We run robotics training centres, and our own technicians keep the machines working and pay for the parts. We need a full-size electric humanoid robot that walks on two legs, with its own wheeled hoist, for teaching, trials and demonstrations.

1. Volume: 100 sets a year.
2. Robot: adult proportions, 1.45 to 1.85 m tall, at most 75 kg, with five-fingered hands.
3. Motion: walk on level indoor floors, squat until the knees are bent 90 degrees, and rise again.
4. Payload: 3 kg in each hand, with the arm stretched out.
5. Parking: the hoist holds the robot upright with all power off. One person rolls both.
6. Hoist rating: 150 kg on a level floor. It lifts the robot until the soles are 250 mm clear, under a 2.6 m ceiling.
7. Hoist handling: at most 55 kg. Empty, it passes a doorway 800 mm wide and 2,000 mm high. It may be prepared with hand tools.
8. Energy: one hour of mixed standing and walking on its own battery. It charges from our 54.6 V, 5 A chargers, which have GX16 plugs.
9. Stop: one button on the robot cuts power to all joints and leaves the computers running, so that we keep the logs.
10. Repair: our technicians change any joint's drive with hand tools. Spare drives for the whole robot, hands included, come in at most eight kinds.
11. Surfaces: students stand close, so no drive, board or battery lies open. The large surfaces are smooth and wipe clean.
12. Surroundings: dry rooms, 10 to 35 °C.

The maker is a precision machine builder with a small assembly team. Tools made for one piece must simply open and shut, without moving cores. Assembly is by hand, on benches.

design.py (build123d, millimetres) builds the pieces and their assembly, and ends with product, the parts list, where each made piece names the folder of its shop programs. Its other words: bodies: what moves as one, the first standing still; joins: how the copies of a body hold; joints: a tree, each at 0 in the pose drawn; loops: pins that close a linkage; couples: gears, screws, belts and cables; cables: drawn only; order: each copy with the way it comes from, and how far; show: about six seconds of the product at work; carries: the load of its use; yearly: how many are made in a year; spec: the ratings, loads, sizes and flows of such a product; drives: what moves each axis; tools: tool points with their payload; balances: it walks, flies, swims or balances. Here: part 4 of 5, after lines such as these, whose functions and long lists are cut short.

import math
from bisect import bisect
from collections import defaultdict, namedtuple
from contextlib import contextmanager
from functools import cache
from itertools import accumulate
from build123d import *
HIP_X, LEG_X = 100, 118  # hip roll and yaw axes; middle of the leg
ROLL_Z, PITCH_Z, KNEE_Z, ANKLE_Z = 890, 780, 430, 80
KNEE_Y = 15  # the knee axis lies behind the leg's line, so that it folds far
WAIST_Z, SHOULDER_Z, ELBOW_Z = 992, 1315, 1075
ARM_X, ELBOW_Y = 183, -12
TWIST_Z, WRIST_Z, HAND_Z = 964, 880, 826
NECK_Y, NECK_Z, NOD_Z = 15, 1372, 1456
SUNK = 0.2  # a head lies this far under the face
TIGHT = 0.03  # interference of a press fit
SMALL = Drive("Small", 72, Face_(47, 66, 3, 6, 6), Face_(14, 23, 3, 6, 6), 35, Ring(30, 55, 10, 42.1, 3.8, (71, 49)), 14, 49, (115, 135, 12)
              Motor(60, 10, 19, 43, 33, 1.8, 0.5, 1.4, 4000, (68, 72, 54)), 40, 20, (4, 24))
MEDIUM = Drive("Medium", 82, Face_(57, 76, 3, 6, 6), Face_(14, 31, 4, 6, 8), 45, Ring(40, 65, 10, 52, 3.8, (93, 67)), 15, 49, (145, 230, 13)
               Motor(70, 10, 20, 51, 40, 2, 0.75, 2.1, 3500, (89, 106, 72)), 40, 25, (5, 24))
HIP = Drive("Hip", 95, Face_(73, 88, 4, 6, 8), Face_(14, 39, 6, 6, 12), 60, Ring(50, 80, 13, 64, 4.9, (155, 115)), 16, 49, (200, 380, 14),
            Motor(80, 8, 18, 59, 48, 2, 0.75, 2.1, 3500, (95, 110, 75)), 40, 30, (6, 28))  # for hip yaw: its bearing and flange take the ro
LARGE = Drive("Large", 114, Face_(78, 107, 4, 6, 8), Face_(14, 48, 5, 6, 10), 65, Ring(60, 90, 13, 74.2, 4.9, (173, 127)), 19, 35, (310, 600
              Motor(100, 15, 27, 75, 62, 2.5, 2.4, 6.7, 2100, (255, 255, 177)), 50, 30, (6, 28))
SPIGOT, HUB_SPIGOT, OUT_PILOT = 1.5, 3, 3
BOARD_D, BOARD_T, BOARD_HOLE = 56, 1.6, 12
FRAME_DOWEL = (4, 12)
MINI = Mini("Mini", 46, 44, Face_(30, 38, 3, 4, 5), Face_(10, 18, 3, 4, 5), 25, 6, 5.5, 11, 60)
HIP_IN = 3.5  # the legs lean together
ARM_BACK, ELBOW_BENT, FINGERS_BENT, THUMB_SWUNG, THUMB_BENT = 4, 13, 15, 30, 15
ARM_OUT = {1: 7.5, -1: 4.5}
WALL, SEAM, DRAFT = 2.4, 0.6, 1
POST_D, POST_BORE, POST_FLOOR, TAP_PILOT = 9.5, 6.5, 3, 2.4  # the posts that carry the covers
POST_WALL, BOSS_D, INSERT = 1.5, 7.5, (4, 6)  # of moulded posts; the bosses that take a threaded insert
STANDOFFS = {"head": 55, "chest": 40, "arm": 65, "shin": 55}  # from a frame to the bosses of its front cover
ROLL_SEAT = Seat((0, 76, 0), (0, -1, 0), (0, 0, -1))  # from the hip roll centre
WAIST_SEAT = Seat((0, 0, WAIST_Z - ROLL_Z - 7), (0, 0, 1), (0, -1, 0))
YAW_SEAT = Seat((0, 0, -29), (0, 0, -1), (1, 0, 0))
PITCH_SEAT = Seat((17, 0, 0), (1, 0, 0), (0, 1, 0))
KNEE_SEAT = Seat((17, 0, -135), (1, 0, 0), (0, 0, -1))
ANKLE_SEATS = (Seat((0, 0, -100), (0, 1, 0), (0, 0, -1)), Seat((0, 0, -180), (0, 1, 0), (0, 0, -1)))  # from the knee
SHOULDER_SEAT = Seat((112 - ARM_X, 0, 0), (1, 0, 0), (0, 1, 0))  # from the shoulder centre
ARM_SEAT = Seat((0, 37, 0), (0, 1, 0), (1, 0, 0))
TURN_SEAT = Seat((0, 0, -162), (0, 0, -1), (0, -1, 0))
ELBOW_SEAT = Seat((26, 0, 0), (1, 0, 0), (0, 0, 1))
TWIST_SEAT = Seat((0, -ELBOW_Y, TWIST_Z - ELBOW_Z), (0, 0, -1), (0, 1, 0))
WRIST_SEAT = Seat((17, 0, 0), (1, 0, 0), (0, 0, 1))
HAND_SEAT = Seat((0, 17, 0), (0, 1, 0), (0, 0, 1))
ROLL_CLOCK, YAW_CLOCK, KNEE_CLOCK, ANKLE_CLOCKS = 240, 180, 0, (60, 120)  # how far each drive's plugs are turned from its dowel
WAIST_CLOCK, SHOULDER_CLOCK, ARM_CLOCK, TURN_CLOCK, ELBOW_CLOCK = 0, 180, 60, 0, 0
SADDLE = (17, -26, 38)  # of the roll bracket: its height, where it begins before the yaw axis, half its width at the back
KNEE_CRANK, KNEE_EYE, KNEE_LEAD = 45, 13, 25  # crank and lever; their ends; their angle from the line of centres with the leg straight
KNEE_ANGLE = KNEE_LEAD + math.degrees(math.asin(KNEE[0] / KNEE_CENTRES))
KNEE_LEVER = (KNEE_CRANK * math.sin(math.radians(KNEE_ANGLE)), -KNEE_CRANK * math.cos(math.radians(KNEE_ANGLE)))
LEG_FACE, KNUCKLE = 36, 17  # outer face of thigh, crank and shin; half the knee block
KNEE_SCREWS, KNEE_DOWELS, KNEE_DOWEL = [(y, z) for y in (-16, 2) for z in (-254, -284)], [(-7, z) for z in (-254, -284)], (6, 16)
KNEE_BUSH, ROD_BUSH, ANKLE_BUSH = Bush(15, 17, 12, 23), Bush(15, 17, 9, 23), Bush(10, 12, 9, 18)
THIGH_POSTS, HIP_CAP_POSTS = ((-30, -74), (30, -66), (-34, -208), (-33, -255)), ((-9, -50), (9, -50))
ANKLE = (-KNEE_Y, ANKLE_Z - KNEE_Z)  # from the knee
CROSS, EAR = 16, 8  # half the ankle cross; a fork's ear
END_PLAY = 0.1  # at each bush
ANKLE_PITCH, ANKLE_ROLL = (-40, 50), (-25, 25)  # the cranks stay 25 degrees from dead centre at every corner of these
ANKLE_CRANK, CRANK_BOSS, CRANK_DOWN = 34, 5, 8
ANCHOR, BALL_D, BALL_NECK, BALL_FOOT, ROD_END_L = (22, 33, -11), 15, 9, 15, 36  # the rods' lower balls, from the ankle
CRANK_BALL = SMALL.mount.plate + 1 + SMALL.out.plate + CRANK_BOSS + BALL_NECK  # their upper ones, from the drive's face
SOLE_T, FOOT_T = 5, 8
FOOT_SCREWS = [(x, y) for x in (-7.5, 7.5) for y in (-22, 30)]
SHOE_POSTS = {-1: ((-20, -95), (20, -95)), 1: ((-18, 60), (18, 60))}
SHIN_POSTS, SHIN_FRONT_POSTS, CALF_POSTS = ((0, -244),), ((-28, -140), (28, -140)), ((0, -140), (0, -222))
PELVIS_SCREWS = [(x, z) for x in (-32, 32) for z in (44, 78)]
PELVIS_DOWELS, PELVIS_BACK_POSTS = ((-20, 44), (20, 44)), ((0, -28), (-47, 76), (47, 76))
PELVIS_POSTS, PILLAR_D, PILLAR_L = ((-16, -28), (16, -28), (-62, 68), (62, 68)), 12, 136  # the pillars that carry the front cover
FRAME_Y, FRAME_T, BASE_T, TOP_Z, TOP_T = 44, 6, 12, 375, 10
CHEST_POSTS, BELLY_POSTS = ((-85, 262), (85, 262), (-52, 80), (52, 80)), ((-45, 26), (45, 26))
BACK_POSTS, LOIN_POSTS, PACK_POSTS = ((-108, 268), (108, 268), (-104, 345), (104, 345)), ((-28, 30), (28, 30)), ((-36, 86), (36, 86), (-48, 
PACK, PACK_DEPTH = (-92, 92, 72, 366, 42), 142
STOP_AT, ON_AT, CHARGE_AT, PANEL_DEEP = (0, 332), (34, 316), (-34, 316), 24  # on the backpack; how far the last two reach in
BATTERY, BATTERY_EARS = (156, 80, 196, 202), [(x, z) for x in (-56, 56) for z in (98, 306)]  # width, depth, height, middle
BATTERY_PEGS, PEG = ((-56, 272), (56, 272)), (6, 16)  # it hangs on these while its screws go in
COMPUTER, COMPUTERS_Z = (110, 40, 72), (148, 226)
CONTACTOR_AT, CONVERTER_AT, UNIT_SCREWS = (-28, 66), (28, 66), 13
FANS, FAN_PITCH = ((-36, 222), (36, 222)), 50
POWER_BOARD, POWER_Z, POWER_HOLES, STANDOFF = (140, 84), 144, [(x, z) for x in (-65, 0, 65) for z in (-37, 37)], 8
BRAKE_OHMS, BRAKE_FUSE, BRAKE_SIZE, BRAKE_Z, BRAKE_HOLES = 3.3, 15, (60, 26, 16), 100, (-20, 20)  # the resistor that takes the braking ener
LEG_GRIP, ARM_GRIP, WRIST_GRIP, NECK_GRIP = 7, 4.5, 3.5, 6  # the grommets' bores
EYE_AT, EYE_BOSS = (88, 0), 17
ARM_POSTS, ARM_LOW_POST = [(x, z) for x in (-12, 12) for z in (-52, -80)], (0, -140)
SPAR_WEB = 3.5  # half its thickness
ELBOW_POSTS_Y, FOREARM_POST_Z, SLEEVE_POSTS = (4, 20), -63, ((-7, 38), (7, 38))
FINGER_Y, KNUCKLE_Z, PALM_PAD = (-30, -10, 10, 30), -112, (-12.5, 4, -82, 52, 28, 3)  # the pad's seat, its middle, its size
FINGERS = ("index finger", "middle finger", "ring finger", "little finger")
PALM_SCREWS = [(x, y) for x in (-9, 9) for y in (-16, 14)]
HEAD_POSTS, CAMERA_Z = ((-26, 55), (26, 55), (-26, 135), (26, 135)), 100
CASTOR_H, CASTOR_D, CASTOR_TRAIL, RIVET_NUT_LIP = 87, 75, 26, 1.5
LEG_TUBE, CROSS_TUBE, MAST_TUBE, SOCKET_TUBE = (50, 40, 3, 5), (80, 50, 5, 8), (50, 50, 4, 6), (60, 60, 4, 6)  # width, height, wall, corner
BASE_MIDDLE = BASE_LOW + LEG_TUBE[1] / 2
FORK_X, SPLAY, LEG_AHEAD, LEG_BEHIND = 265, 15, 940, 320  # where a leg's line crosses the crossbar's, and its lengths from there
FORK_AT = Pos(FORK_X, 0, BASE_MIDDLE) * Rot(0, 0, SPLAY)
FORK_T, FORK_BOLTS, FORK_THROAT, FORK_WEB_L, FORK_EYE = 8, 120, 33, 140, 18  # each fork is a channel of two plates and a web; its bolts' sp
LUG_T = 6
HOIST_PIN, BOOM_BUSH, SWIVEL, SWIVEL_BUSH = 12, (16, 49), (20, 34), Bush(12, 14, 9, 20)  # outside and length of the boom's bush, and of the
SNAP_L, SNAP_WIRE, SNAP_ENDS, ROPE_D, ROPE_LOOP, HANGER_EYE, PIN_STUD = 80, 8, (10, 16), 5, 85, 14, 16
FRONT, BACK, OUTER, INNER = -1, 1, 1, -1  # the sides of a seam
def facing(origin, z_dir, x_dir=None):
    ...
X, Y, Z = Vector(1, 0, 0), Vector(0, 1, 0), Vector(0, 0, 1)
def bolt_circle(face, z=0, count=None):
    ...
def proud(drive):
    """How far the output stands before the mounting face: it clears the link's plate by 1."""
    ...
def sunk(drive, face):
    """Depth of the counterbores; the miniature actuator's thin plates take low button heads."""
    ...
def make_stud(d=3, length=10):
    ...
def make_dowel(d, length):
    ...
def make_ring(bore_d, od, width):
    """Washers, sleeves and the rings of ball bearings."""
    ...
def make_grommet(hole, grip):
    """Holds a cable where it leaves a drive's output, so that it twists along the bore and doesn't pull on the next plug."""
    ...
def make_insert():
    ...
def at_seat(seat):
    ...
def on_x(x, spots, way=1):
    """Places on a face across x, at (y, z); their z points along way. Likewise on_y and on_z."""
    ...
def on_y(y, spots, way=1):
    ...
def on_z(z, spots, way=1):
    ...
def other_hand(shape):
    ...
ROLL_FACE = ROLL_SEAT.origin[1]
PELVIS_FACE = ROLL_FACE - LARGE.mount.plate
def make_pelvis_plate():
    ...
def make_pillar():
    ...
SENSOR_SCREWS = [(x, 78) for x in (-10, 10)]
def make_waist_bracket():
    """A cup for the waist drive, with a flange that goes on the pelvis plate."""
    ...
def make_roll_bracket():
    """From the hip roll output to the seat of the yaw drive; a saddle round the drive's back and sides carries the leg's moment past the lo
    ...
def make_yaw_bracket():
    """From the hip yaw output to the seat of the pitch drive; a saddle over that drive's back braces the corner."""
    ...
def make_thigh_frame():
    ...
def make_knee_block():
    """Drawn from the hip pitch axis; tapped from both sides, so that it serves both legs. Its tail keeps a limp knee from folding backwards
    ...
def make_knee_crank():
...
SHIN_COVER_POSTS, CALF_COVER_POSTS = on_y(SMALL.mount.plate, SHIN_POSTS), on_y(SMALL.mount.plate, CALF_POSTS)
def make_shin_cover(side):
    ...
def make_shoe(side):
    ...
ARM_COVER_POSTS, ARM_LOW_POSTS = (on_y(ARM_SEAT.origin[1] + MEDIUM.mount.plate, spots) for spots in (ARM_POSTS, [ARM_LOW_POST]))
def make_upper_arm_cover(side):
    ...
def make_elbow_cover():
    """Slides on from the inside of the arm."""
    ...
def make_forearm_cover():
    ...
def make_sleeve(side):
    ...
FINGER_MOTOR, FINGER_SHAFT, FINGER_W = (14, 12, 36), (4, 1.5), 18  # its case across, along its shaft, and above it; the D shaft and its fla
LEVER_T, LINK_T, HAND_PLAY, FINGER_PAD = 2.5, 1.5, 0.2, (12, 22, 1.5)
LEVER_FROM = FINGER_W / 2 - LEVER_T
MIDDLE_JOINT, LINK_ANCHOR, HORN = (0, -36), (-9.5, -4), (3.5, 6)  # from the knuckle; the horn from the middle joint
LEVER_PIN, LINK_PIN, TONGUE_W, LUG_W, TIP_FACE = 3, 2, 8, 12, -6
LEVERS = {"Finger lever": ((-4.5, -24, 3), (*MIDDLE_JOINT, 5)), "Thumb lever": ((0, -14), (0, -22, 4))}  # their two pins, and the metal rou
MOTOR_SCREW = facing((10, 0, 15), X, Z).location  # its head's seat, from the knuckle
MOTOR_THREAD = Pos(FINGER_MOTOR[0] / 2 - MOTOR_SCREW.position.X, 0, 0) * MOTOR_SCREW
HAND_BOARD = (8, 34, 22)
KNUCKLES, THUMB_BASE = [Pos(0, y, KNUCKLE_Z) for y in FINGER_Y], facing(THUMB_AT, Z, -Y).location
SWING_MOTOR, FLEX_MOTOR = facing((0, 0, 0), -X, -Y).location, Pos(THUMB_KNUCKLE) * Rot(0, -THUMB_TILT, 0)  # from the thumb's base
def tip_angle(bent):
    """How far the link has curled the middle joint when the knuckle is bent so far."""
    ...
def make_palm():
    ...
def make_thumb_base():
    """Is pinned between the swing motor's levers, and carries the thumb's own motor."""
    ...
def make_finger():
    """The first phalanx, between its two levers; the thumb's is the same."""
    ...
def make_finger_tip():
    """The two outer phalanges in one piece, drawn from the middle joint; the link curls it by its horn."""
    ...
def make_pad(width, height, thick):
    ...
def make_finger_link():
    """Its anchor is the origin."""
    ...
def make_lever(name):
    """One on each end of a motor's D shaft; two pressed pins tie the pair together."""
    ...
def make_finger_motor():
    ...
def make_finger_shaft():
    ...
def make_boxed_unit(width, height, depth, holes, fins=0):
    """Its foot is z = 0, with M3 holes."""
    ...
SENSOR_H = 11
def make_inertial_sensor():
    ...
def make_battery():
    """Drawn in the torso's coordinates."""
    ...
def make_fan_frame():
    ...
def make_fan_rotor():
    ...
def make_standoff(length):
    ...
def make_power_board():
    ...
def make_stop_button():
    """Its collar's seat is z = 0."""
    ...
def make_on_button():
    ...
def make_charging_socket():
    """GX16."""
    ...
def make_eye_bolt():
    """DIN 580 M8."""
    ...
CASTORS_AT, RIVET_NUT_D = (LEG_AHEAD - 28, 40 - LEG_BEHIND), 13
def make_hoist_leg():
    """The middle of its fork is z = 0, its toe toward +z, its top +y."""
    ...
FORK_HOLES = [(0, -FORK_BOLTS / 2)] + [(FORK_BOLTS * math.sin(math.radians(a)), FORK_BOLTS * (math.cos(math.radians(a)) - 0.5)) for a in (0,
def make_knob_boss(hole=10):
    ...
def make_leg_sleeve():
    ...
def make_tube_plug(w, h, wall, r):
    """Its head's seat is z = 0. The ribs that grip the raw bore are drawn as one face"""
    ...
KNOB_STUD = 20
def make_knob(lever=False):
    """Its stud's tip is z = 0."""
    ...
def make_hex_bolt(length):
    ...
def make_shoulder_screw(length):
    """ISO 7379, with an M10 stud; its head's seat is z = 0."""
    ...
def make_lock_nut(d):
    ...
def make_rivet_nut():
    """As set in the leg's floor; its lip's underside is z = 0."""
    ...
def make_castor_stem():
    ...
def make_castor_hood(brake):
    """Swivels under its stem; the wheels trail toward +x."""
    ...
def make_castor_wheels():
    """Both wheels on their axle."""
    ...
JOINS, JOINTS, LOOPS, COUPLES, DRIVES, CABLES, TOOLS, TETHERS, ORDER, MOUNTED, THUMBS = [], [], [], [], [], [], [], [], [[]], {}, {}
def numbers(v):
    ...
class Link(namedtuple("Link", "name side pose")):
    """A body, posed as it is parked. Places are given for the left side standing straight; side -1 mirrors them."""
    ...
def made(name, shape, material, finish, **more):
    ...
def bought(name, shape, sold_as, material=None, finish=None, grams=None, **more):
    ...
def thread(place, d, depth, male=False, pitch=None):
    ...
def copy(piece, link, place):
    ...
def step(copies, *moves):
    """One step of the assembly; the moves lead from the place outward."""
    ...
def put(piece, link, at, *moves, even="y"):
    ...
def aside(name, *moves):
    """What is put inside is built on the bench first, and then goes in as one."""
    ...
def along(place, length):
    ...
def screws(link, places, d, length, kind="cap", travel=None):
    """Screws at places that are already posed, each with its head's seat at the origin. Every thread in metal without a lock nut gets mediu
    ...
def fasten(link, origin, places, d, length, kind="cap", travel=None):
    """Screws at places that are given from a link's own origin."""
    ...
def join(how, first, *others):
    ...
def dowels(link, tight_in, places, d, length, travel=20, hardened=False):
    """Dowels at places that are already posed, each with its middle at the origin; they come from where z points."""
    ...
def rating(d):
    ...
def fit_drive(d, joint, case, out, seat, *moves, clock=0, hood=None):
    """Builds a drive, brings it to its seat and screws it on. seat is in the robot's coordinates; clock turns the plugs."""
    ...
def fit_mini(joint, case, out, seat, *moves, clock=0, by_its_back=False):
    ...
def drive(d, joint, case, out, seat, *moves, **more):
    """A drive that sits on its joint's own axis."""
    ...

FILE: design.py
def grommet(d, out, seat, plate, grip):
    hole, at = d.out.pilot, seat * Pos(0, 0, proud(d) + (2 if d is MINI else OUT_PILOT) + 0.1)
    piece = bought(f"Grommet {hole} x {grip:g}", lambda: make_grommet(hole, grip), f"split strain-relief grommet, hole {hole}, cable {grip:g}", "rubber NBR", "black rubber", 0.4)
    join("press", plate, put(piece, out, at, along(at, 12)))


def screw_output(d, out, seat, plate=None, grip=ARM_GRIP, travel=None):
    """Screws the next link to a drive's output; plate is the copy that a cable comes through, if one does."""
    o = d.out
    if plate:
        grommet(d, out, seat, plate, grip)
    if d is MINI:
        screws(out, [out.place(seat) * p for p in bolt_circle(o, proud(d) + o.plate)], 3, 10, "button", travel)
    else:
        screws(out, [out.place(seat) * p for p in bolt_circle(o, proud(d) + o.plate - sunk(d, o))], o.screw, d.out_l)


BLACK, WHITE, PAINTED, BLACK_ALLOY = "black plastic", "#e9e4da plastic", "#e9e4da paint", "#1c1c1e anodised aluminium"
HARD_ALLOY, BLACK_PAINT = "#4a4a46 anodised aluminium", "black paint"

def milled(name, shape, material="aluminium 7075-T6"):
    return made(name, shape, material, BLACK_ALLOY)


def steel(name, shape):
    return made(name, shape, "alloy steel 42CrMo4", "blackened steel")


def printed(name, shape, finish=BLACK):
    return made(name, shape, "PA12", finish)


def moulded(name, shape, finish=BLACK, material="ABS"):
    return made(name, shape, material, finish)


def handed(maker, link, name, shape, *more):
    """The left piece, or its mirror image as a piece of its own."""
    return maker(f"Left {name}", shape, *more) if link.side > 0 else maker(f"Right {name}", lambda: other_hand(shape()), *more)


def lifted(places, by=POST_FLOOR):
    return [p * Pos(0, 0, by) for p in places]


def standoffs(link, places, length):
    """Their studs point against z."""
    piece = bought(f"Standoff {length}", lambda: make_standoff(length), f"hexagon standoff M3 x {length} male-female", "aluminium", "aluminium", round(0.07 * length, 1),
                   threads=[thread(Location(), 3, 5, male=True), thread(Pos(0, 0, length), 3, min(length - 1, 10))])
    step([copy(piece, link, link.place(p)) for p in places], link.way(along(places[0], 12)))


def pillars(link, places, length):
    """Each goes on a stud in the cover's insert."""
    stud = bought("Stud M3x10", make_stud, "ISO4026 M3x10", finish="blackened steel")
    for piece, at in ((stud, Pos(0, 0, 5)), (milled("Pillar", make_pillar, "aluminium 6061-T6"), Location())):
        step([copy(piece, link, link.place(p * at)) for p in places], link.way(along(places[0], 12)))


def front_cover(piece, link, origin, y, spots, length, travel=170):
    """A moulded cover gets its inserts and standoffs on the bench, and then goes against a frame's face at y."""
    with aside(f"{link.name} {piece.lower()}", link.way(-Y * travel)):
        cover, places = put(piece, link, origin, even="x"), [origin * p for p in on_y(y - length, spots)]
        insert = bought("Insert M3", make_insert, f"INSERT M3x{INSERT[1]}")
        join("press", cover, *step([copy(insert, link, link.place(p)) for p in places], link.way(Y * 12)))
        (pillars if length == PILLAR_L else standoffs)(link, places, length)


def back_cover(piece, link, origin, places, length=16):
    """Its screws go through the frame, into the front cover's standoffs."""
    put(piece, link, origin, Y * 170, even="x")
    fasten(link, origin, lifted(places), 3, length, travel=130)


def sleeve(link, origin):
    for side, word in ((FRONT, "Front"), (BACK, "Back")):
        put(printed(word + " sleeve", lambda side=side: make_sleeve(side)), link, origin, Y * side * 170, even="x")
    fasten(link, origin, lifted(on_y(SPAR_WEB, SLEEVE_POSTS)), 2.9, 19, "tapping", 130)


def bush(size, link, at, *moves):
    d, od, length, flange = size
    return put(bought("Rod bush" if size is ROD_BUSH else f"Bush {d}", lambda: make_bush(size), f"flanged PTFE-lined bush {d} x {od} x {length}, flange {flange}", "steel and PTFE", "bronze", round(d * length / 25)), link, at, *moves)


def pivot_screw(size, link, at):
    d = size.bore
    piece = bought(f"Pivot screw {d}", lambda: make_pivot_screw(d), f"low-head shoulder screw {d} x {PIVOT_L:g}, M{d - 2}, hardened and ground", "alloy steel", "blackened steel", round(d * d / 7.5),
                   threads=[thread(Location(), d - 2, d / 2 + 4, male=True)])
    return put(piece, link, at, along(at, 24))


# ---------------------------------------------------------------- legs
def rod_pin(name, link, tight_in, at, *moves):
    seat = ROD_PIN_SEATS[name]
    join("press", tight_in, put(steel(name, lambda: make_rod_pin(seat)), link, at, along(at, -seat - PIVOT_L - 2), *moves))


def pin_end(link, at):
    """A washer and a screw on the end of a pin."""
    put(bought("Knee washer", lambda: make_ring(6.4, 18, 1.6), "large washer ISO 7093 M6", "steel", "zinc steel", 2.8), link, at, along(at, 15))
    fasten(link, at, [Pos(0, 0, 1.6)], 6, 12, "button")


def crank_angle(k, anchor):
    """How far an ankle crank stands above the level when its rod's lower ball is at anchor, from the knee."""
    side, to = (1, -1)[k], anchor - Vector(0, CRANK_BALL, ANKLE_SEATS[k].origin[2])
    reach = math.hypot(to.X, to.Z)
    return math.degrees(math.atan2(to.Z, side * to.X) + math.acos((to.length**2 + ANKLE_CRANK**2 - rod_centres(k) ** 2) / (2 * ANKLE_CRANK * reach)))


def ankle_rod(k, crank, foot, pin, anchor):
    """A tie rod with its two rod ends, set to length on the bench. pin and anchor are the posed balls, z along their bolts."""
    name, down = crank.name.replace("crank", "rod"), (anchor.position - pin.position).normalized()
    rod, sold = Link(name, 0, Location()), f"rod end M6 male, bore 6, with high-angle spacers, foot {BALL_FOOT}"
    JOINTS.append({"name": name, "type": "ball", "on": crank.name, "moves": name, "at": numbers(pin.position), "axis": numbers(down)})
    LOOPS.append({"between": [name, foot.name], "at": numbers(anchor.position), "type": "ball"})
    with aside(name, crank.way(Y * 60)):
        step(copy(milled(("Long", "Short")[k] + " tie rod", lambda: make_tie_rod(k)), rod, facing(pin.position + down * ROD_START, down).location))
        for ball, link, way in ((pin, crank, down), (anchor, foot, -down)):
            bolt = along(ball, 1)
            eye = facing(ball.position, way, bolt - way * bolt.dot(way)).location
            step(copy(bought("Lock nut M6", lambda: make_nut(6, 10, 3.2), "ISO4035 M6"), rod, eye * Pos(0, 0, ROD_START - 3.2)), way * -10)
            step([copy(bought("Rod end", make_rod_end_eye, sold, "steel", "zinc steel", 14, threads=[thread(Pos(0, 0, ROD_END_L), 6, 21, male=True)]), rod, eye),
                  copy(bought("Rod end ball", make_rod_end_ball, sold, "bearing steel", "chrome", 12), link, ball)], way * -30)
    screws(crank, lifted([pin], BALL_NECK), 6, 25, "button")
    screws(foot, lifted([anchor], BALL_NECK), 6, 30)


def lower_leg(shin):
    knee, ankle = Pos(LEG_X, KNEE_Y, KNEE_Z), Pos(LEG_X, 0, ANKLE_Z)
    cross, pitch = shin.hinge("ankle pitch", "ankle cross", ankle.position, X, ANKLE_PITCH)
    foot, roll = cross.hinge("ankle roll", "foot", ankle.position, -Y, ANKLE_ROLL, HIP_IN)
    frame = put(milled("Shin frame", make_shin_frame), shin, knee, even="x")
    rod_pin("Shin pin", shin, frame, knee * on_x(LEG_FACE, [KNEE_LEVER])[0], Y * 40)
    for s in (1, -1):
        join("press", frame, bush(ANKLE_BUSH, shin, ankle * on_x(s * (CROSS + END_PLAY), [(0, 0)], s)[0], X * -s * 10, -Z * 40))
    spider = put(steel("Ankle cross", make_ankle_cross), cross, ankle, -Z * 40)
    for s in (1, -1):
        pivot_screw(ANKLE_BUSH, cross, ankle * on_x(s * CROSS, [(0, 0)], s)[0])
    with aside(foot.name, foot.way(-Z * 60)):
        bracket = put(milled("Ankle bracket", make_ankle_bracket), foot, ankle, even="x")
        for s in (1, -1):
            join("press", bracket, bush(ANKLE_BUSH, foot, ankle * on_y(s * (CROSS + END_PLAY), [(0, 0)], s)[0], Y * -s * 10, Z * 40))
        plate = put(milled("Foot plate", make_foot_plate, "aluminium 6061-T6"), foot, ankle, -Z * 20, even="x")
        fasten(foot, ankle, on_z(FOOT_TOP - FOOT_T + 5 + SUNK, FOOT_SCREWS, -1), 5, 12)
        join("glue", plate, put(made("Sole", make_sole, "rubber NR", "black rubber"), foot, Pos(LEG_X, 0, 0), -Z * 20, even="x"))
    pin_d, pin_l = ANKLE_BUSH.bore - TIGHT, 2 * (CROSS + EAR + 1)
    pin = bought("Roll pin", lambda: make_dowel(pin_d, pin_l), f"hardened and ground pin {ANKLE_BUSH.bore} f7 x {pin_l}", "bearing steel", "ground steel", 31)
    join("press", spider, put(pin, cross, ankle * on_y(-pin_l / 2, [(0, 0)])[0], -Y * (pin_l + 5)))

    cranks = []
    for k, (word, s) in enumerate((("upper", 1), ("lower", -1))):
        seat, anchor = knee * at_seat(ANKLE_SEATS[k]), ankle * on_x(s * ANCHOR[0], [ANCHOR[1:]], s)[0]
        rolled = (Pos(0, *ANKLE) * Rot(0, -HIP_IN, 0) * Pos(s * ANCHOR[0], *ANCHOR[1:])).position
        crank, joint = shin.hinge(word + " ankle crank", word + " ankle crank", seat.position, Y * -s, parked=90 + crank_angle(k, rolled))
        motor = fit_drive(SMALL, joint, shin, crank, seat, -Y * 50, clock=ANKLE_CLOCKS[k])
        put(steel("Ankle crank", make_ankle_crank), crank, seat, Y * 20)
        screw_output(SMALL, crank, seat)
        cranks.append((k, crank, foot, crank.place(seat * Pos(ANKLE_CRANK, 0, CRANK_BALL)), foot.place(anchor)))
        gain = 2 * ANCHOR[(1, 0)[k]] / ANKLE_CRANK  # both motors work each axis
        one = rating(SMALL)
        DRIVES.append({"joint": (pitch, roll)[k]["name"], "with": (roll, pitch)[k]["name"], "by": motor, "rated": int(one["rated"] * gain), "peak": int(one["peak"] * gain),
                       "speed": int(2 * one["speed"] / gain), "brake": False})
    front_cover(moulded("Front shin cover", lambda: make_shin_cover(FRONT), WHITE), shin, knee, 0, SHIN_POSTS + SHIN_FRONT_POSTS, STANDOFFS["shin"])
    fasten(shin, knee, on_y(SMALL.mount.plate, SHIN_FRONT_POSTS), 3, 12, travel=40)
    for rod in cranks:
        ankle_rod(*rod)
    back_cover(printed("Back shin cover", lambda: make_shin_cover(BACK), PAINTED), shin, knee, SHIN_COVER_POSTS)
    fasten(shin, knee, lifted(CALF_COVER_POSTS), 3, 8, travel=50)
    for side, word in ((FRONT, "Toe cap"), (BACK, "Heel cap")):
        put(printed(word, lambda side=side: make_shoe(side)), foot, ankle, Y * side * 170, even="x")
        fasten(foot, ankle, on_z(FOOT_TOP + POST_FLOOR, SHOE_POSTS[side]), 3, 10, travel=85)


def leg(pelvis):
    roll_at, pitch_at, knee_at = Pos(HIP_X, 0, ROLL_Z), Pos(LEG_X, 0, PITCH_Z), Pos(LEG_X, KNEE_Y, KNEE_Z)
    hip, roll = pelvis.hinge("hip roll", "hip", roll_at.position, -Y, (-20, 45), -HIP_IN)
    fork, yaw = hip.hinge("hip yaw", "hip fork", roll_at.position, Z, (-45, 45))
    thigh, pitch = fork.hinge("hip pitch", "thigh", pitch_at.position, -X, (-30, 110))
    shin, knee = thigh.hinge("knee", "shin", knee_at.position, X, (0, 130))
    roll_seat, yaw_seat, pitch_seat, knee_seat = roll_at * at_seat(ROLL_SEAT), roll_at * at_seat(YAW_SEAT), pitch_at * at_seat(PITCH_SEAT), pitch_at * at_seat(KNEE_SEAT)
    crank, crank_joint = thigh.hinge("knee crank", "knee crank", knee_seat.position, X, parked=KNEE_ANGLE)

    drive(LARGE, roll, pelvis, hip, roll_seat, Y * 30, clock=ROLL_CLOCK, hood=(moulded("Roll hood", make_roll_hood), "y"))
    bracket = put(milled("Roll bracket", make_roll_bracket), hip, roll_at, -Y * 30, even="x")
    screw_output(LARGE, hip, roll_seat, bracket, LEG_GRIP)
    drive(HIP, yaw, hip, fork, yaw_seat, Z * (SADDLE[0] + 6), -Y * 120, clock=YAW_CLOCK)
    bracket = put(milled("Yaw bracket", make_yaw_bracket), fork, pitch_at, -Z * 30)
    screw_output(HIP, fork, yaw_seat, bracket, LEG_GRIP)
    drive(LARGE, pitch, fork, thigh, pitch_seat, -X * 17, -Z * 140, hood=(moulded("Hip hood", make_hip_hood), "x"))

    with aside(thigh.name, thigh.way(X * 120)):
        frame = put(handed(milled, thigh, "thigh frame", make_thigh_frame), thigh, pitch_at, even="x")
        DRIVES.append({"joint": knee["name"], "by": fit_drive(LARGE, crank_joint, thigh, crank, knee_seat, -X * 30, clock=KNEE_CLOCK), **rating(LARGE)})
        with aside(crank.name, crank.way(X * 30)):
            rod_pin("Crank pin", crank, put(steel("Knee crank", make_knee_crank), crank, knee_seat), knee_seat * Pos(KNEE_CRANK, 0, proud(LARGE) + LARGE.out.plate))
        screw_output(LARGE, crank, knee_seat)
        with aside(thigh.name + " knuckle", thigh.way(-X * 30)):
            block = put(milled("Knee block", make_knee_block), thigh, pitch_at, even="x")
            for s in (1, -1):
                join("press", block, bush(KNEE_BUSH, thigh, knee_at * on_x(s * (KNUCKLE + 1), [(0, 0)], -s)[0], X * s * 20))
            dowels(thigh, block, [thigh.place(pitch_at * p) for p in on_x(KNUCKLE, KNEE_DOWELS)], *KNEE_DOWEL, hardened=True)
        fasten(thigh, pitch_at, on_x(KNUCKLE + 8, KNEE_SCREWS), 5, 20)
        with aside(shin.name, shin.way(-Z * 70)):
            lower_leg(shin)
        put(steel("Knee pin", make_knee_pin), shin, knee_at * on_x(KNEE_PIN_SEAT, [(0, 0)])[0], X * 70)
        pin_end(shin, knee_at * on_x(KNEE_PIN_SEAT - KNEE_PIN_L, [(0, 0)], -1)[0])

        pins = [at * on_x(LEG_FACE, [KNEE_LEVER])[0] for at in (pitch_at * Pos(0, 0, KNEE_SEAT.origin[2]), knee_at)]
        rod, _ = thigh.hinge("knee rod", "knee rod", pins[0].position, X, on=crank.name)
        LOOPS.append({"between": [rod.name, shin.name], "at": numbers(thigh.point(pins[1].position)), "axis": knee["axis"]})
        with aside(rod.name, thigh.way(X * 20)):
            bar = put(steel("Knee rod", make_knee_rod), rod, facing(pins[0].position + X * (1 + END_PLAY), X, pins[1].position - pins[0].position).location)
            join("press", bar, *(bush(ROD_BUSH, rod, p, -X * 15) for p in lifted(pins, END_PLAY)))
        for link, p in zip((crank, shin), lifted(pins, PIVOT_L)):
            pin_end(link._replace(pose=thigh.pose), p)
        put(handed(printed, thigh, "inner thigh cover", make_inner_thigh_cover, BLACK_PAINT), thigh, pitch_at, -X * 70, even="x")
        fasten(thigh, pitch_at, lifted(INNER_THIGH_POSTS), 3, 6, travel=30)
    screw_output(LARGE, thigh, pitch_seat, frame, LEG_GRIP)
    for maker, name, shape, finish, spots in ((moulded, "thigh cover", make_thigh_cover, WHITE, THIGH_POSTS), (printed, "hip cap", make_hip_cap, BLACK, HIP_CAP_POSTS)):
        put(handed(maker, thigh, name, shape, finish), thigh, pitch_at, X * 120, even="x")
        fasten(thigh, pitch_at, on_x(LEG_FACE + POST_FLOOR, spots), 3, 8, travel=45)
    return hip, fork, thigh, shin


# ---------------------------------------------------------------- arms and hands
def finger_motor(joint, case, out, at, move):
    sold = "micro worm gear motor 12 V, 14 x 12, 0.5 N m, 20 rpm, shaft at both ends, with encoder and slip clutch"
    pair = step([copy(bought("Finger motor", make_finger_motor, sold, "steel and brass", "steel", 22, threads=[thread(MOTOR_THREAD, 2.5, 5.5)]), case, case.place(at)),
                 copy(bought("Finger motor shaft", make_finger_shaft, sold, "steel", "steel", 1.8), out, out.place(at))], out.way(move))
    DRIVES.append({"joint": joint["name"], "by": pair, "rated": 0.5, "peak": 1, "speed": 120, "brake": True})
    return pair[1]


def lever(name, link, at, side, move):
    piece = made(name, lambda: make_lever(name), "structural steel S355", "blackened steel")
    return put(piece, link, at * Pos(0, side * (LEVER_FROM + LEVER_T / 2), 0), move)


def lever_pins(name, link, at, tight_in):
    return dowels(link, tight_in, [link.place(at * p) for p in on_y(0, [pin[:2] for pin in LEVERS[name]])], LEVER_PIN, FINGER_W)


def link_pin(link, glued_in, at, length, travel):
    piece = bought(f"Dowel {LINK_PIN}x{length}", lambda: make_dowel(LINK_PIN, length), f"ISO2338 {LINK_PIN}x{length}")
    join("glue", glued_in, put(piece, link, at * Pos(0, 0, -length / 2), along(at, travel)))


def rubber_pad(name, size, link, glued_on, at):
    join("glue", glued_on, put(made(name, lambda: make_pad(*size), "rubber NR", "black rubber"), link, at, along(at, 10)))


def digit(name, hand, palm, at, limits, bent):
    """A motor with a first phalanx on its shaft, and a tip that a crossed link curls along with it."""
    axis, middle, anchor = Plane(at).y_dir, at * Pos(MIDDLE_JOINT[0], 0, MIDDLE_JOINT[1]), at * on_y(0, [LINK_ANCHOR])[0]
    finger, joint = hand.hinge(name, name, at.position, axis, limits, bent)
    tip, _ = finger.hinge(name + " middle joint", name + " tip", middle.position, axis, parked=tip_angle(bent))
    link, pivot = hand.hinge(name + " link", name + " link", anchor.position, axis)
    horn = middle * on_y(0, [HORN])[0]
    LOOPS.append({"between": [link.name, tip.name], "at": numbers(tip.point(horn.position)), "axis": pivot["axis"]})
    up = (hand.point(anchor.position) - tip.point(horn.position)).normalized()
    with aside(finger.name, hand.way(along(at, -45))):
        first = lever("Finger lever", finger, at, -1, axis * 15)
        pins = lever_pins("Finger lever", finger, at, first)
        with aside(finger.name + " phalanges", finger.way(axis * 20)):
            end = put(printed("Finger tip", make_finger_tip), tip, middle)
            rubber_pad("Finger pad", FINGER_PAD, tip, end, middle * on_x(TIP_FACE, [(0, -26)], -1)[0])
            piece = made("Finger link", make_finger_link, "stainless steel 304", "stainless steel")
            step(copy(piece, link, facing(hand.point(anchor.position), up, hand.way(axis).cross(up)).location), up * 10)
            link_pin(tip, end, horn, TONGUE_W, 10)
            core = put(printed("Finger", make_finger), finger, at, along(at, 20) - Plane(at).x_dir * 20)
        shaft = finger_motor(joint, hand, finger, at, axis * 15)
        second = lever("Finger lever", finger, at, 1, axis * 15)
        join("press", second, *pins)
        for piece in (first, second):
            join("glue", piece, shaft, core)
    fasten(hand, at, [MOTOR_SCREW], 2.5, 8)
    link_pin(hand, palm, anchor, LUG_W, 80)  # through the lugs that are still empty


def thumb(hand, palm, at):
    """Its base swings across the palm, so that it faces the index finger."""
    base, joint = hand.hinge("thumb swing", "thumb base", at.position, -Z, (0, 90), THUMB_SWUNG)
    motor, THUMBS[hand.side] = at * SWING_MOTOR, base
    with aside(base.name, hand.way(-Y * 45)):
        body = put(printed("Thumb base", make_thumb_base), base, at)
        digit("thumb", base, body, at * FLEX_MOTOR, (0, 45), THUMB_BENT)
        lower = lever("Thumb lever", base, motor, -1, Y * 25)
        shaft = finger_motor(joint, hand, base, motor, Z * 20)
        upper = lever("Thumb lever", base, motor, 1, Z * 15)
        join("press", lower, *lever_pins("Thumb lever", base, motor, upper))
        for piece in (lower, upper):
            join("glue", piece, shaft, body)
    fasten(hand, motor, [MOTOR_SCREW], 2.5, 8)


def hand_group(hand, at):
    palm = put(handed(printed, hand, "palm", make_palm), hand, at, even="x")
    seat, y, z, *size = PALM_PAD
    rubber_pad("Palm pad", size, hand, palm, at * on_x(seat, [(y, z)], -1)[0])
    for name, knuckle in zip(FINGERS, KNUCKLES):
        digit(name, hand, palm, at * knuckle, (0, 80), FINGERS_BENT)
    thumb(hand, palm, at * THUMB_BASE)
    deep, wide, high = HAND_BOARD
    join("glue", palm, put(bought("Hand controller", lambda: make_boxed_unit(deep, wide, high, ()), "potted six-channel DC motor controller, 48 V in, 12 V out, CAN", "FR4 and epoxy", "black plastic", 12),
                           hand, at * Pos(0, 2, PALM_TOP - 3 - high), Z * 30))
    bracket = put(milled("Hand bracket", make_hand_bracket), hand, at, Z * 20, even="x")
    fasten(hand, at, on_z(PALM_TOP + 4, PALM_SCREWS), 2.9, 13, "tapping")
    TOOLS.append({"on": palm, "at": numbers(hand.point(at.position + Vector(-35, 0, -95))), "payload_kg": 3})
    return bracket


def spar_with_actuator(link, out, joint, at, before, grip):
    """The spar on the output of the actuator at before, and the next actuator in it."""
    spar = put(milled("Spar", make_spar), link, at, along(before, 20))
    screw_output(MINI, link, before, spar, grip, 110)
    fit_mini(joint, link, out, at * at_seat(WRIST_SEAT), along(at * at_seat(WRIST_SEAT), -50))


def arm(shoulder):
    top, elbow_at, wrist_at, hand_at = (Pos(ARM_X, y, z) for y, z in ((0, SHOULDER_Z), (ELBOW_Y, ELBOW_Z), (0, WRIST_Z), (0, HAND_Z)))
    upper, roll = shoulder.hinge("shoulder roll", "upper arm", top.position, -Y, (-10, 130), ARM_OUT[shoulder.side])
    elbow, yaw = upper.hinge("arm yaw", "elbow link", top.position, Z, (-90, 90))
    forearm, bend = elbow.hinge("elbow", "forearm", elbow_at.position, -X, (0, 130), ELBOW_BENT)
    lower, twist = forearm.hinge("forearm twist", "lower forearm", wrist_at.position, Z, (-90, 90))
    wrist, wrist_pitch = lower.hinge("wrist pitch", "wrist", wrist_at.position, -X, (-45, 45))
    hand, wrist_roll = wrist.hinge("wrist roll", "hand", hand_at.position, -Y, (-45, 45))
    pitch_seat, roll_seat, yaw_seat = (top * at_seat(s) for s in (SHOULDER_SEAT, ARM_SEAT, TURN_SEAT))
    elbow_seat, twist_seat, hand_seat = elbow_at * at_seat(ELBOW_SEAT), elbow_at * at_seat(TWIST_SEAT), hand_at * at_seat(HAND_SEAT)

    yoke = put(milled("Shoulder bracket", make_shoulder_bracket), shoulder, top, X * 30, even="z")
    screw_output(MEDIUM, shoulder, pitch_seat, yoke)

    with aside(upper.name, upper.way(-Y * 6), upper.way(X * 120)):
        put(milled("Upper arm frame", make_upper_arm_frame), upper, top, even="x")
        drive(SMALL, yaw, upper, elbow, yaw_seat, Z * 30, clock=TURN_CLOCK)
        drive(MEDIUM, roll, upper, shoulder, roll_seat, -Y * 30, clock=ARM_CLOCK)
        front_cover(moulded("Front arm cover", lambda: make_upper_arm_cover(FRONT), WHITE), upper, top, ARM_SEAT.origin[1], ARM_POSTS, STANDOFFS["arm"])
        back_cover(printed("Back arm cover", lambda: make_upper_arm_cover(BACK), PAINTED), upper, top, ARM_COVER_POSTS)
        fasten(upper, top, lifted(ARM_LOW_POSTS), 3, 8, travel=20)
        grommet(SMALL, elbow, yaw_seat, put(handed(milled, elbow, "elbow bracket", make_elbow_bracket), elbow, elbow_at, -Z * 20, even="x"), ARM_GRIP)
        fasten(elbow, yaw_seat, bolt_circle(SMALL.out, proud(SMALL) + 8), 3, 25)
        drive(SMALL, bend, elbow, forearm, elbow_seat, -X * 80, clock=ELBOW_CLOCK)
        put(handed(printed, elbow, "elbow cover", make_elbow_cover), elbow, elbow_at, -X * 100, even="x")
        fasten(elbow, elbow_at, on_x(ELBOW_END - POST_FLOOR, ELBOW_POSTS, -1), 3, 8, travel=30)
        with aside(forearm.name, forearm.way(X * 90)):
            frame = put(handed(milled, forearm, "forearm frame", make_forearm_frame), forearm, elbow_at, even="x")
            fit_mini(twist, forearm, lower, twist_seat, -Z * 20, by_its_back=True)
            put(printed("Forearm cover", make_forearm_cover, PAINTED), forearm, elbow_at, -Z * 90, even="x")
            for post in lifted(FOREARM_POSTS):
                fasten(forearm, elbow_at, [post], 3, 8, travel=20)
        screw_output(SMALL, forearm, elbow_seat, frame)
        spar_with_actuator(lower, wrist, wrist_pitch, wrist_at, twist_seat, WRIST_GRIP)
        frame = put(handed(milled, wrist, "wrist link", make_wrist_link), wrist, wrist_at, X * 60, even="x")
        screw_output(MINI, wrist, wrist_at * at_seat(WRIST_SEAT), frame, WRIST_GRIP)
        fit_mini(wrist_roll, wrist, hand, hand_seat, -Y * 60)
        sleeve(lower, wrist_at)
        with aside(hand.name, hand.way(Y * 60)):
            bracket = hand_group(hand, hand_at)
        screw_output(MINI, hand, hand_seat, bracket, WRIST_GRIP)
    screw_output(MEDIUM, shoulder, roll_seat, yoke)
    return shoulder, upper, elbow, forearm, lower, wrist, hand


# ---------------------------------------------------------------- torso and head
TORSO_AT, FRAME_BACK = Pos(0, 0, WAIST_Z), FRAME_Y + FRAME_T


def upright(x, y, z, way):
    """A place on a plate of the torso: z along way, y up."""
    return TORSO_AT * facing((x, y, z), Y * way, X * -way).location


def boxed_unit(link, name, sold_as, finish, grams, size, holes, at, move, fins=0):
    holes = tuple(holes)
    return put(bought(name, lambda: make_boxed_unit(*size, holes, fins), sold_as, "aluminium and electronics", finish, grams, threads=[thread(p, 3, 6.5) for p in on_z(0, holes, -1)]), link, at, move)


def shoulder_plate(torso):
    top = Pos(ARM_X, 0, SHOULDER_Z)
    shoulder, pitch = torso.hinge("shoulder pitch", "shoulder", top.position, -X, (-60, 170), -ARM_BACK)
    with aside(shoulder.name + " plate", torso.way(-Y * 120)):
        put(milled("Shoulder plate", make_shoulder_plate, "aluminium 6061-T6"), torso, top)
        drive(MEDIUM, pitch, torso, shoulder, top * at_seat(SHOULDER_SEAT), -X * 30, clock=SHOULDER_CLOCK)
    return shoulder


def torso_frame(torso):
    """The shoulder plates and the top plate hang on the back plate's dowels until the front plate closes the frame."""
    base = put(milled("Torso base", make_torso_base, "aluminium 6061-T6"), torso, TORSO_AT, Z * 20)
    screw_output(MEDIUM, torso, Pos(0, 0, ROLL_Z) * at_seat(WAIST_SEAT), base)
    with aside("back plate", Y * 60):
        plate = put(milled("Back plate", make_back_plate, "aluminium 6061-T6"), torso, TORSO_AT)
        dowels(torso, plate, [torso.place(TORSO_AT * p) for p in on_y(FRAME_Y, FRAME_DOWELS, -1)], *FRAME_DOWEL)
        dowels(torso, plate, [torso.place(TORSO_AT * p) for p in on_y(FRAME_Y + PEG[1] / 2, BATTERY_PEGS)], *PEG, hardened=True)
        w, deep, h = COMPUTER
        for name, sold, z, spots in zip(("Motion computer", "Vision computer"), ("x86 real-time computer 12 V 25 W, 8 CAN channels", "GPU computer 12 V 25 W, GMSL2 camera input"), COMPUTERS_Z, COMPUTER_SCREWS):
            boxed_unit(torso, name, sold, "dark grey paint", 420, (w, h, deep), [(x, v - z) for x, v in spots], upright(0, FRAME_Y, z, -1), -Y * 20, 9)
        for name, sold, grams, (x, z) in (("Contactor", "DC contactor 100 A, 300 A for 10 s, 100 V, with mirror contact, coil 12 V 3.6 W", 190, CONTACTOR_AT), ("Converter", "DC-DC converter 48 V to 12 V 120 W", 150, CONVERTER_AT)):
            boxed_unit(torso, name, sold, BLACK, grams, (36, 44, 40), [(s * UNIT_SCREWS, 0) for s in (1, -1)], upright(x, FRAME_Y, z, -1), -Y * 20)
        fasten(torso, TORSO_AT, on_y(FRAME_BACK - SUNK, sum(COMPUTER_SCREWS + SMALL_UNIT_SCREWS, [])), 3, 10, "countersunk")
    shoulders = {s: shoulder_plate(torso._replace(side=s)) for s in (1, -1)}
    neck, yaw = torso.hinge("neck yaw", "neck", (0, NECK_Y, NOD_Z), Z, (-60, 60))
    with aside("top plate", -Y * 120):
        put(milled("Top plate", make_top_plate, "aluminium 6061-T6"), torso, TORSO_AT)
        fit_mini(yaw, torso, neck, TORSO_AT * at_seat(NECK_SEAT), -Z * 20)
    fasten(torso, TORSO_AT, on_y(FRAME_BACK, FRAME_SCREWS), 4, 16)
    with aside("front plate", -Y * 60):
        plate = put(milled("Front plate", make_front_plate, "aluminium 6061-T6"), torso, TORSO_AT)
        dowels(torso, plate, [torso.place(TORSO_AT * p) for p in on_y(-FRAME_Y, FRAME_DOWELS)], *FRAME_DOWEL)
        for x, z in FANS:
            step([copy(bought(f"Fan {word}", shape, "fan 60 x 15, 12 V 2 W", "PBT", BLACK, grams), torso, torso.place(upright(x, -FRAME_BACK, z, -1)))
                  for word, shape, grams in (("frame", make_fan_frame, 25), ("rotor", make_fan_rotor, 15))], -Y * 20)
        fasten(torso, TORSO_AT, on_y(-FRAME_BACK - 15, sum(FAN_SCREWS, []), -1), 3, 20)
        boxed_unit(torso, "Brake resistor", f"aluminium-housed resistor {BRAKE_OHMS} ohm 50 W, pulses of 1000 J, fails open, with a thermal switch that opens at 120 C", "aluminium", 55, BRAKE_SIZE, [(x, 0) for x in BRAKE_HOLES], upright(0, -FRAME_Y, BRAKE_Z, 1), Y * 20)
        fasten(torso, TORSO_AT, on_y(-FRAME_BACK, BRAKE_SCREWS, -1), 3, 10)
        standoffs(torso, [TORSO_AT * p for p in on_y(-FRAME_BACK, POWER_SCREWS, -1)], STANDOFF)
        put(made("Power board", make_power_board, "FR4", "green"), torso, upright(0, -FRAME_BACK - STANDOFF, POWER_Z, -1), -Y * 20)
        fasten(torso, TORSO_AT, on_y(-FRAME_BACK - STANDOFF - BOARD_T, POWER_SCREWS, -1), 3, 6)
    fasten(torso, TORSO_AT, on_y(-FRAME_BACK, FRAME_SCREWS, -1), 4, 16)
    return shoulders, neck

def neck_and_head(torso, neck):
    at, yaw_seat = Pos(0, NECK_Y, NOD_Z), TORSO_AT * at_seat(NECK_SEAT)
    head, nod = neck.hinge("neck pitch", "head", at.position, X, (-30, 30))
    upside_down = at * Rot(0, 180, 0)
    spar_with_actuator(neck, head, nod, upside_down, yaw_seat, NECK_GRIP)
    put(milled("Head frame", make_head_frame, "aluminium 6061-T6"), head, at, -X * 40)
    screw_output(MINI, head, upside_down * at_seat(WRIST_SEAT))
    sleeve(neck, upside_down)
    put(printed("Collar", make_collar), torso, TORSO_AT * Pos(0, NECK_Y, TOP_Z + TOP_T), Z * 260)
    fasten(torso, TORSO_AT, on_z(TOP_Z + TOP_T + POST_FLOOR, COLLAR_SCREWS), 3, 10, travel=40)
    boxed_unit(head, "Camera", "stereo depth camera 90 x 25 x 25, GMSL2 and 12 V 2 W over one coaxial lead, MMCX socket", "aluminium", 72, (90, 25, 25), [(x, 0) for x, _ in CAMERA_SCREWS], at * facing((0, HEAD_SEAM - 3, CAMERA_Z), -Y, X).location, -Y * 20)
    fasten(head, at, on_y(HEAD_SEAM + 3, CAMERA_SCREWS), 3, 10)
    front_cover(moulded("Visor", make_visor, "glossy black plastic", "PC"), head, at, HEAD_SEAM - 3, HEAD_POSTS, STANDOFFS["head"])  # smoked: the camera looks through it
    back_cover(moulded("Helmet", make_helmet, "glossy black plastic"), head, at, HELMET_POSTS)
    return head


def torso_covers(torso):
    put(printed("Front waist cover", lambda: make_waist_cover(FRONT), BLACK_PAINT), torso, TORSO_AT, -Y * 130)
    fasten(torso, TORSO_AT, on_y(-FRAME_Y, BELLY_POSTS), 2.9, 16, "tapping", 120)
    front_cover(moulded("Chest cover", make_chest_cover, WHITE), torso, TORSO_AT, -FRAME_BACK, CHEST_POSTS, STANDOFFS["chest"])  # its edge laps the waist's
    fasten(torso, TORSO_AT, on_y(-FRAME_Y, CHEST_POSTS), 3, 12, travel=120)
    for piece, spots in ((printed("Back waist cover", lambda: make_waist_cover(BACK), BLACK_PAINT), LOIN_POSTS), (printed("Back cover", make_back_cover, PAINTED), BACK_POSTS)):
        put(piece, torso, TORSO_AT, Y * 130)
        fasten(torso, TORSO_AT, on_y(FRAME_BACK + POST_FLOOR, spots), 3, 8, travel=60)
    put(bought("Battery", make_battery, "lithium-ion pack 48 V 15 Ah, 100 A, 200 A peak, with protection board, thermistor, 100 A fuse, a second outlet fused at 10 A, enable, on-off and charging inputs", "cells in a PC case", "dark grey plastic", 4600), torso, TORSO_AT, Y * 90)
    fasten(torso, TORSO_AT, on_y(FRAME_BACK + 4, BATTERY_EARS), 4, 10, travel=90)
    with aside("backpack", Y * 110):
        put(moulded("Backpack", make_backpack, material="PC-ABS V0"), torso, TORSO_AT)
        nut = bought("Panel nut", lambda: make_nut(16, 20, 4), "panel nut M16 x 1", "PA6", BLACK, 1, threads=[thread(Pos(0, 0, 4), 16, 4, pitch=1)])
        for (x, z), *sheet in ((STOP_AT, "Stop button", make_stop_button, "emergency stop button 16 mm, two break contacts, twist to release, with a keyed four-pole plug", "PA6", "red plastic", 20),
                               (ON_AT, "On-off button", make_on_button, "latching push button 16 mm, 48 V 1 A", "aluminium", BLACK_ALLOY, 10),
                               (CHARGE_AT, "Charging socket", make_charging_socket, "panel socket GX16, two shrouded contacts, 7 A", "zinc", "nickel", 12)):
            put(bought(*sheet, threads=[thread(Location(), 16, 9.5, True, 1)]), torso, upright(x, PACK_DEPTH, z, 1), Y * 45)
            put(nut, torso, upright(x, PACK_DEPTH - WALL, z, -1), -Y * 40)
    fasten(torso, TORSO_AT, on_y(FRAME_BACK + POST_FLOOR, PACK_POSTS), 3, 8, travel=110)
    eye = bought("Eye bolt", make_eye_bolt, "eye bolt DIN 580 M8", "steel", "blackened steel", 57, threads=[thread(Location(), 8, 13, male=True)])
    step([copy(eye, torso, torso.place(TORSO_AT * p * Rot(0, 0, 90))) for p in on_z(TOP_Z + TOP_T + EYE_BOSS, EYES)], Z * 20)


def robot(pelvis):
    at = Pos(0, 0, ROLL_Z)
    torso, waist = pelvis.hinge("waist yaw", "torso", (0, 0, WAIST_Z), Z, (-60, 60))
    plate = put(milled("Pelvis plate", make_pelvis_plate), pelvis, at)
    dowels(pelvis, plate, [pelvis.place(at * p) for p in on_y(PELVIS_FACE, PELVIS_DOWELS, -1)], *FRAME_DOWEL)
    put(milled("Waist bracket", make_waist_bracket), pelvis, at, -Y * 20)
    fasten(pelvis, at, on_y(ROLL_FACE, PELVIS_SCREWS), 5, 16)
    drive(MEDIUM, waist, pelvis, torso, at * at_seat(WAIST_SEAT), -Z * 60, clock=WAIST_CLOCK)
    face, z = -52, SENSOR_SCREWS[0][1]
    put(bought("Inertial sensor", make_inertial_sensor, "nine-axis inertial sensor, CAN with terminator, 48 V", "aluminium and electronics", "orange anodised aluminium", 12), pelvis, at * facing((0, face, z), -Y, X).location, -Y * 20)
    fasten(pelvis, at, on_y(face - SENSOR_H, SENSOR_SCREWS, -1), 3, 16)
    legs = {s: leg(pelvis._replace(side=s)) for s in (1, -1)}
    shoulders, neck = torso_frame(torso)
    arms = {s: arm(shoulder) for s, shoulder in shoulders.items()}
    head = neck_and_head(torso, neck)
    front_cover(moulded("Front pelvis cover", lambda: make_pelvis_cover(FRONT)), pelvis, at, PELVIS_FACE, PELVIS_POSTS, PILLAR_L, 200)
    fasten(pelvis, at, on_y(ROLL_FACE, PELVIS_POSTS), 5, 20)
    put(printed("Back pelvis cover", lambda: make_pelvis_cover(BACK), BLACK_PAINT), pelvis, at, Y * 170)
    fasten(pelvis, at, lifted(PELVIS_COVER_POSTS), 3, 10, travel=40)
    torso_covers(torso)
    return torso, neck, head, legs, arms


# ---------------------------------------------------------------- the hoist
def welded(name, shape):
    return made(name, shape, "structural steel S355", "#ece8df paint")


def washer(link, at, d, move, standard="ISO7089"):
    size = (10.5, 30, 2.5) if standard == "ISO7093" else {10: (10.5, 20, 2), 12: (13, 24, 2.5)}[d]
    name, *sheet = {"ISO7089": ("Washer", f"ISO7089 M{d}"), "ISO7093": ("Large washer", f"large washer ISO 7093 M{d}", "steel", "zinc steel", 12)}[standard]
    put(bought(f"{name} M{d}", lambda: make_ring(*size), *sheet), link, at, move)
    return at * Pos(0, 0, size[2])


def lock_nut(link, at, d):
    put(bought(f"Lock nut M{d}", lambda: make_lock_nut(d), f"ISO7040 M{d}", finish="zinc steel"), link, at, along(at, 30))


def hoist_pin(link, at, grip):
    """A ground shoulder screw through grip, whose middle is at; its nut is tight on the shoulder, and doesn't pinch the fork."""
    length, head = 5 * math.ceil(grip / 5), at * Pos(0, 0, grip / 2)
    if length > grip:
        head = washer(link, head, 12, along(at, 10))
    piece = bought(f"Shoulder screw {HOIST_PIN}x{length}", lambda: make_shoulder_screw(length), f"shoulder screw {HOIST_PIN} x {length}, M10, ISO 7379, 12.9", "alloy steel", "blackened steel", round(0.9 * length + 25),
                   threads=[thread(Pos(0, 0, -length), 10, PIN_STUD, male=True)])
    put(piece, link, head, along(at, length + PIN_STUD + 5))
    lock_nut(link, washer(link, head * Pos(0, 0, -length) * Rot(180, 0, 0), 10, along(at, -20)), 10)


def tube_plug(link, tube, size, at, *more):
    w, h, wall, r = size
    name = f"Tube plug {w:g}" + (f" x {h:g}" if r < w / 2 else "")
    join("press", tube, put(bought(name, lambda: make_tube_plug(*size), "ribbed " + name.lower(), "LDPE", "#e4e0d8 plastic", round(w * h / 200)), link, at, along(at, 13), *more))


def end_of(place, way=1):
    """Turns a bent tube's end, whose x runs along it, so that z points out."""
    return place * Rot(0, way * 90, 0)


def lug_pair(link, piece, tube, at, gap):
    """Two plates on a tube, gap apart about at, whose z is their pin."""
    join("weld", tube, *(put(piece, link, at * Pos(0, 0, s * (gap + LUG_T) / 2), along(at, s * 20)) for s in (1, -1)))


def knob(link, boss_on, at, tip, lever=False):
    """A clamping screw in a boss that is welded on at."""
    join("weld", boss_on, put(welded("Knob boss", make_knob_boss), link, at, along(at, 20)))
    piece = bought("Clamping lever" if lever else "Star knob", lambda: make_knob(lever), ("clamping lever" if lever else "star knob") + " M10 x 22", "PA6 and steel", BLACK, 60,
                   threads=[thread(Pos(0, 0, KNOB_STUD + 2), 10, KNOB_STUD + 2, male=True)])
    return piece, link, at * Pos(0, 0, -tip) * Rot(0, 0, 90 * lever), along(at, 30)


def hoist_leg(base):
    at = FORK_AT * Rot(90, 0, 0)
    with aside(f"hoist leg {base.side}", base.way(X * 90)):
        tube = put(welded("Hoist leg", make_hoist_leg), base, at, even="x")
        join("weld", tube, *(put(welded("Leg sleeve", make_leg_sleeve), base, FORK_AT * Pos(x, y, 0), Z * 60) for x, y in FORK_HOLES[:2]))
        for z, way in ((LEG_AHEAD, 0), (-LEG_BEHIND, 180)):
            tube_plug(base, tube, LEG_TUBE, at * Pos(0, 0, z) * Rot(0, way, 0))
        for z, word in zip(CASTORS_AT, ("Castor", "Braked castor")):
            stem = FORK_AT * Pos(0, -z, CASTOR_H - BASE_MIDDLE) * Rot(0, 0, 90 - SPLAY)
            join("crimp", tube, put(bought("Rivet nut", make_rivet_nut, "rivet nut M10", "steel", "zinc steel", 12, threads=[thread(Pos(0, 0, 17), 10, 17)]), base, stem, -Z * 30))
            sold, axle = f"{word.lower()} with twin wheels {CASTOR_D}, stem M10, 100 kg", stem * Pos(CASTOR_TRAIL, 0, CASTOR_D / 2 - CASTOR_H)
            pin = bought(f"{word} stem", make_castor_stem, sold, "steel", "zinc steel", 40, threads=[thread(Pos(0, 0, 15), 10, 15, male=True)])
            hood = bought(f"{word} hood", lambda brake=word != "Castor": make_castor_hood(brake), sold, "PA6 and steel", "#d8d4cc plastic", 120)
            wheel = bought(f"{word} wheels", make_castor_wheels, sold, "PA6 and polyurethane", "#6b6b6b rubber", 120)
            swivel, _ = base.hinge(word.lower() + " swivel", word.lower(), stem.position, Z)
            wheels, _ = swivel.hinge(word.lower() + " wheels", word.lower() + " wheels", axle.position, Plane(axle).y_dir)
            step([copy(pin, base, base.place(stem)), copy(hood, swivel, base.place(stem)), copy(wheel, wheels, base.place(axle * Rot(90, 0, 0)))], base.way(-Z * 30))
    for x, y in FORK_HOLES[:2]:
        top, under = (FORK_AT * on_z(s * (CROSS_TUBE[1] / 2 + FORK_T), [(x, y)], s)[0] for s in (1, -1))
        put(bought("Bolt M12x90", lambda: make_hex_bolt(90), "ISO4017 M12x90", finish="zinc steel"), base, washer(base, top, 12, Z * 20), Z * 100)
        lock_nut(base, washer(base, under, 12, -Z * 30), 12)
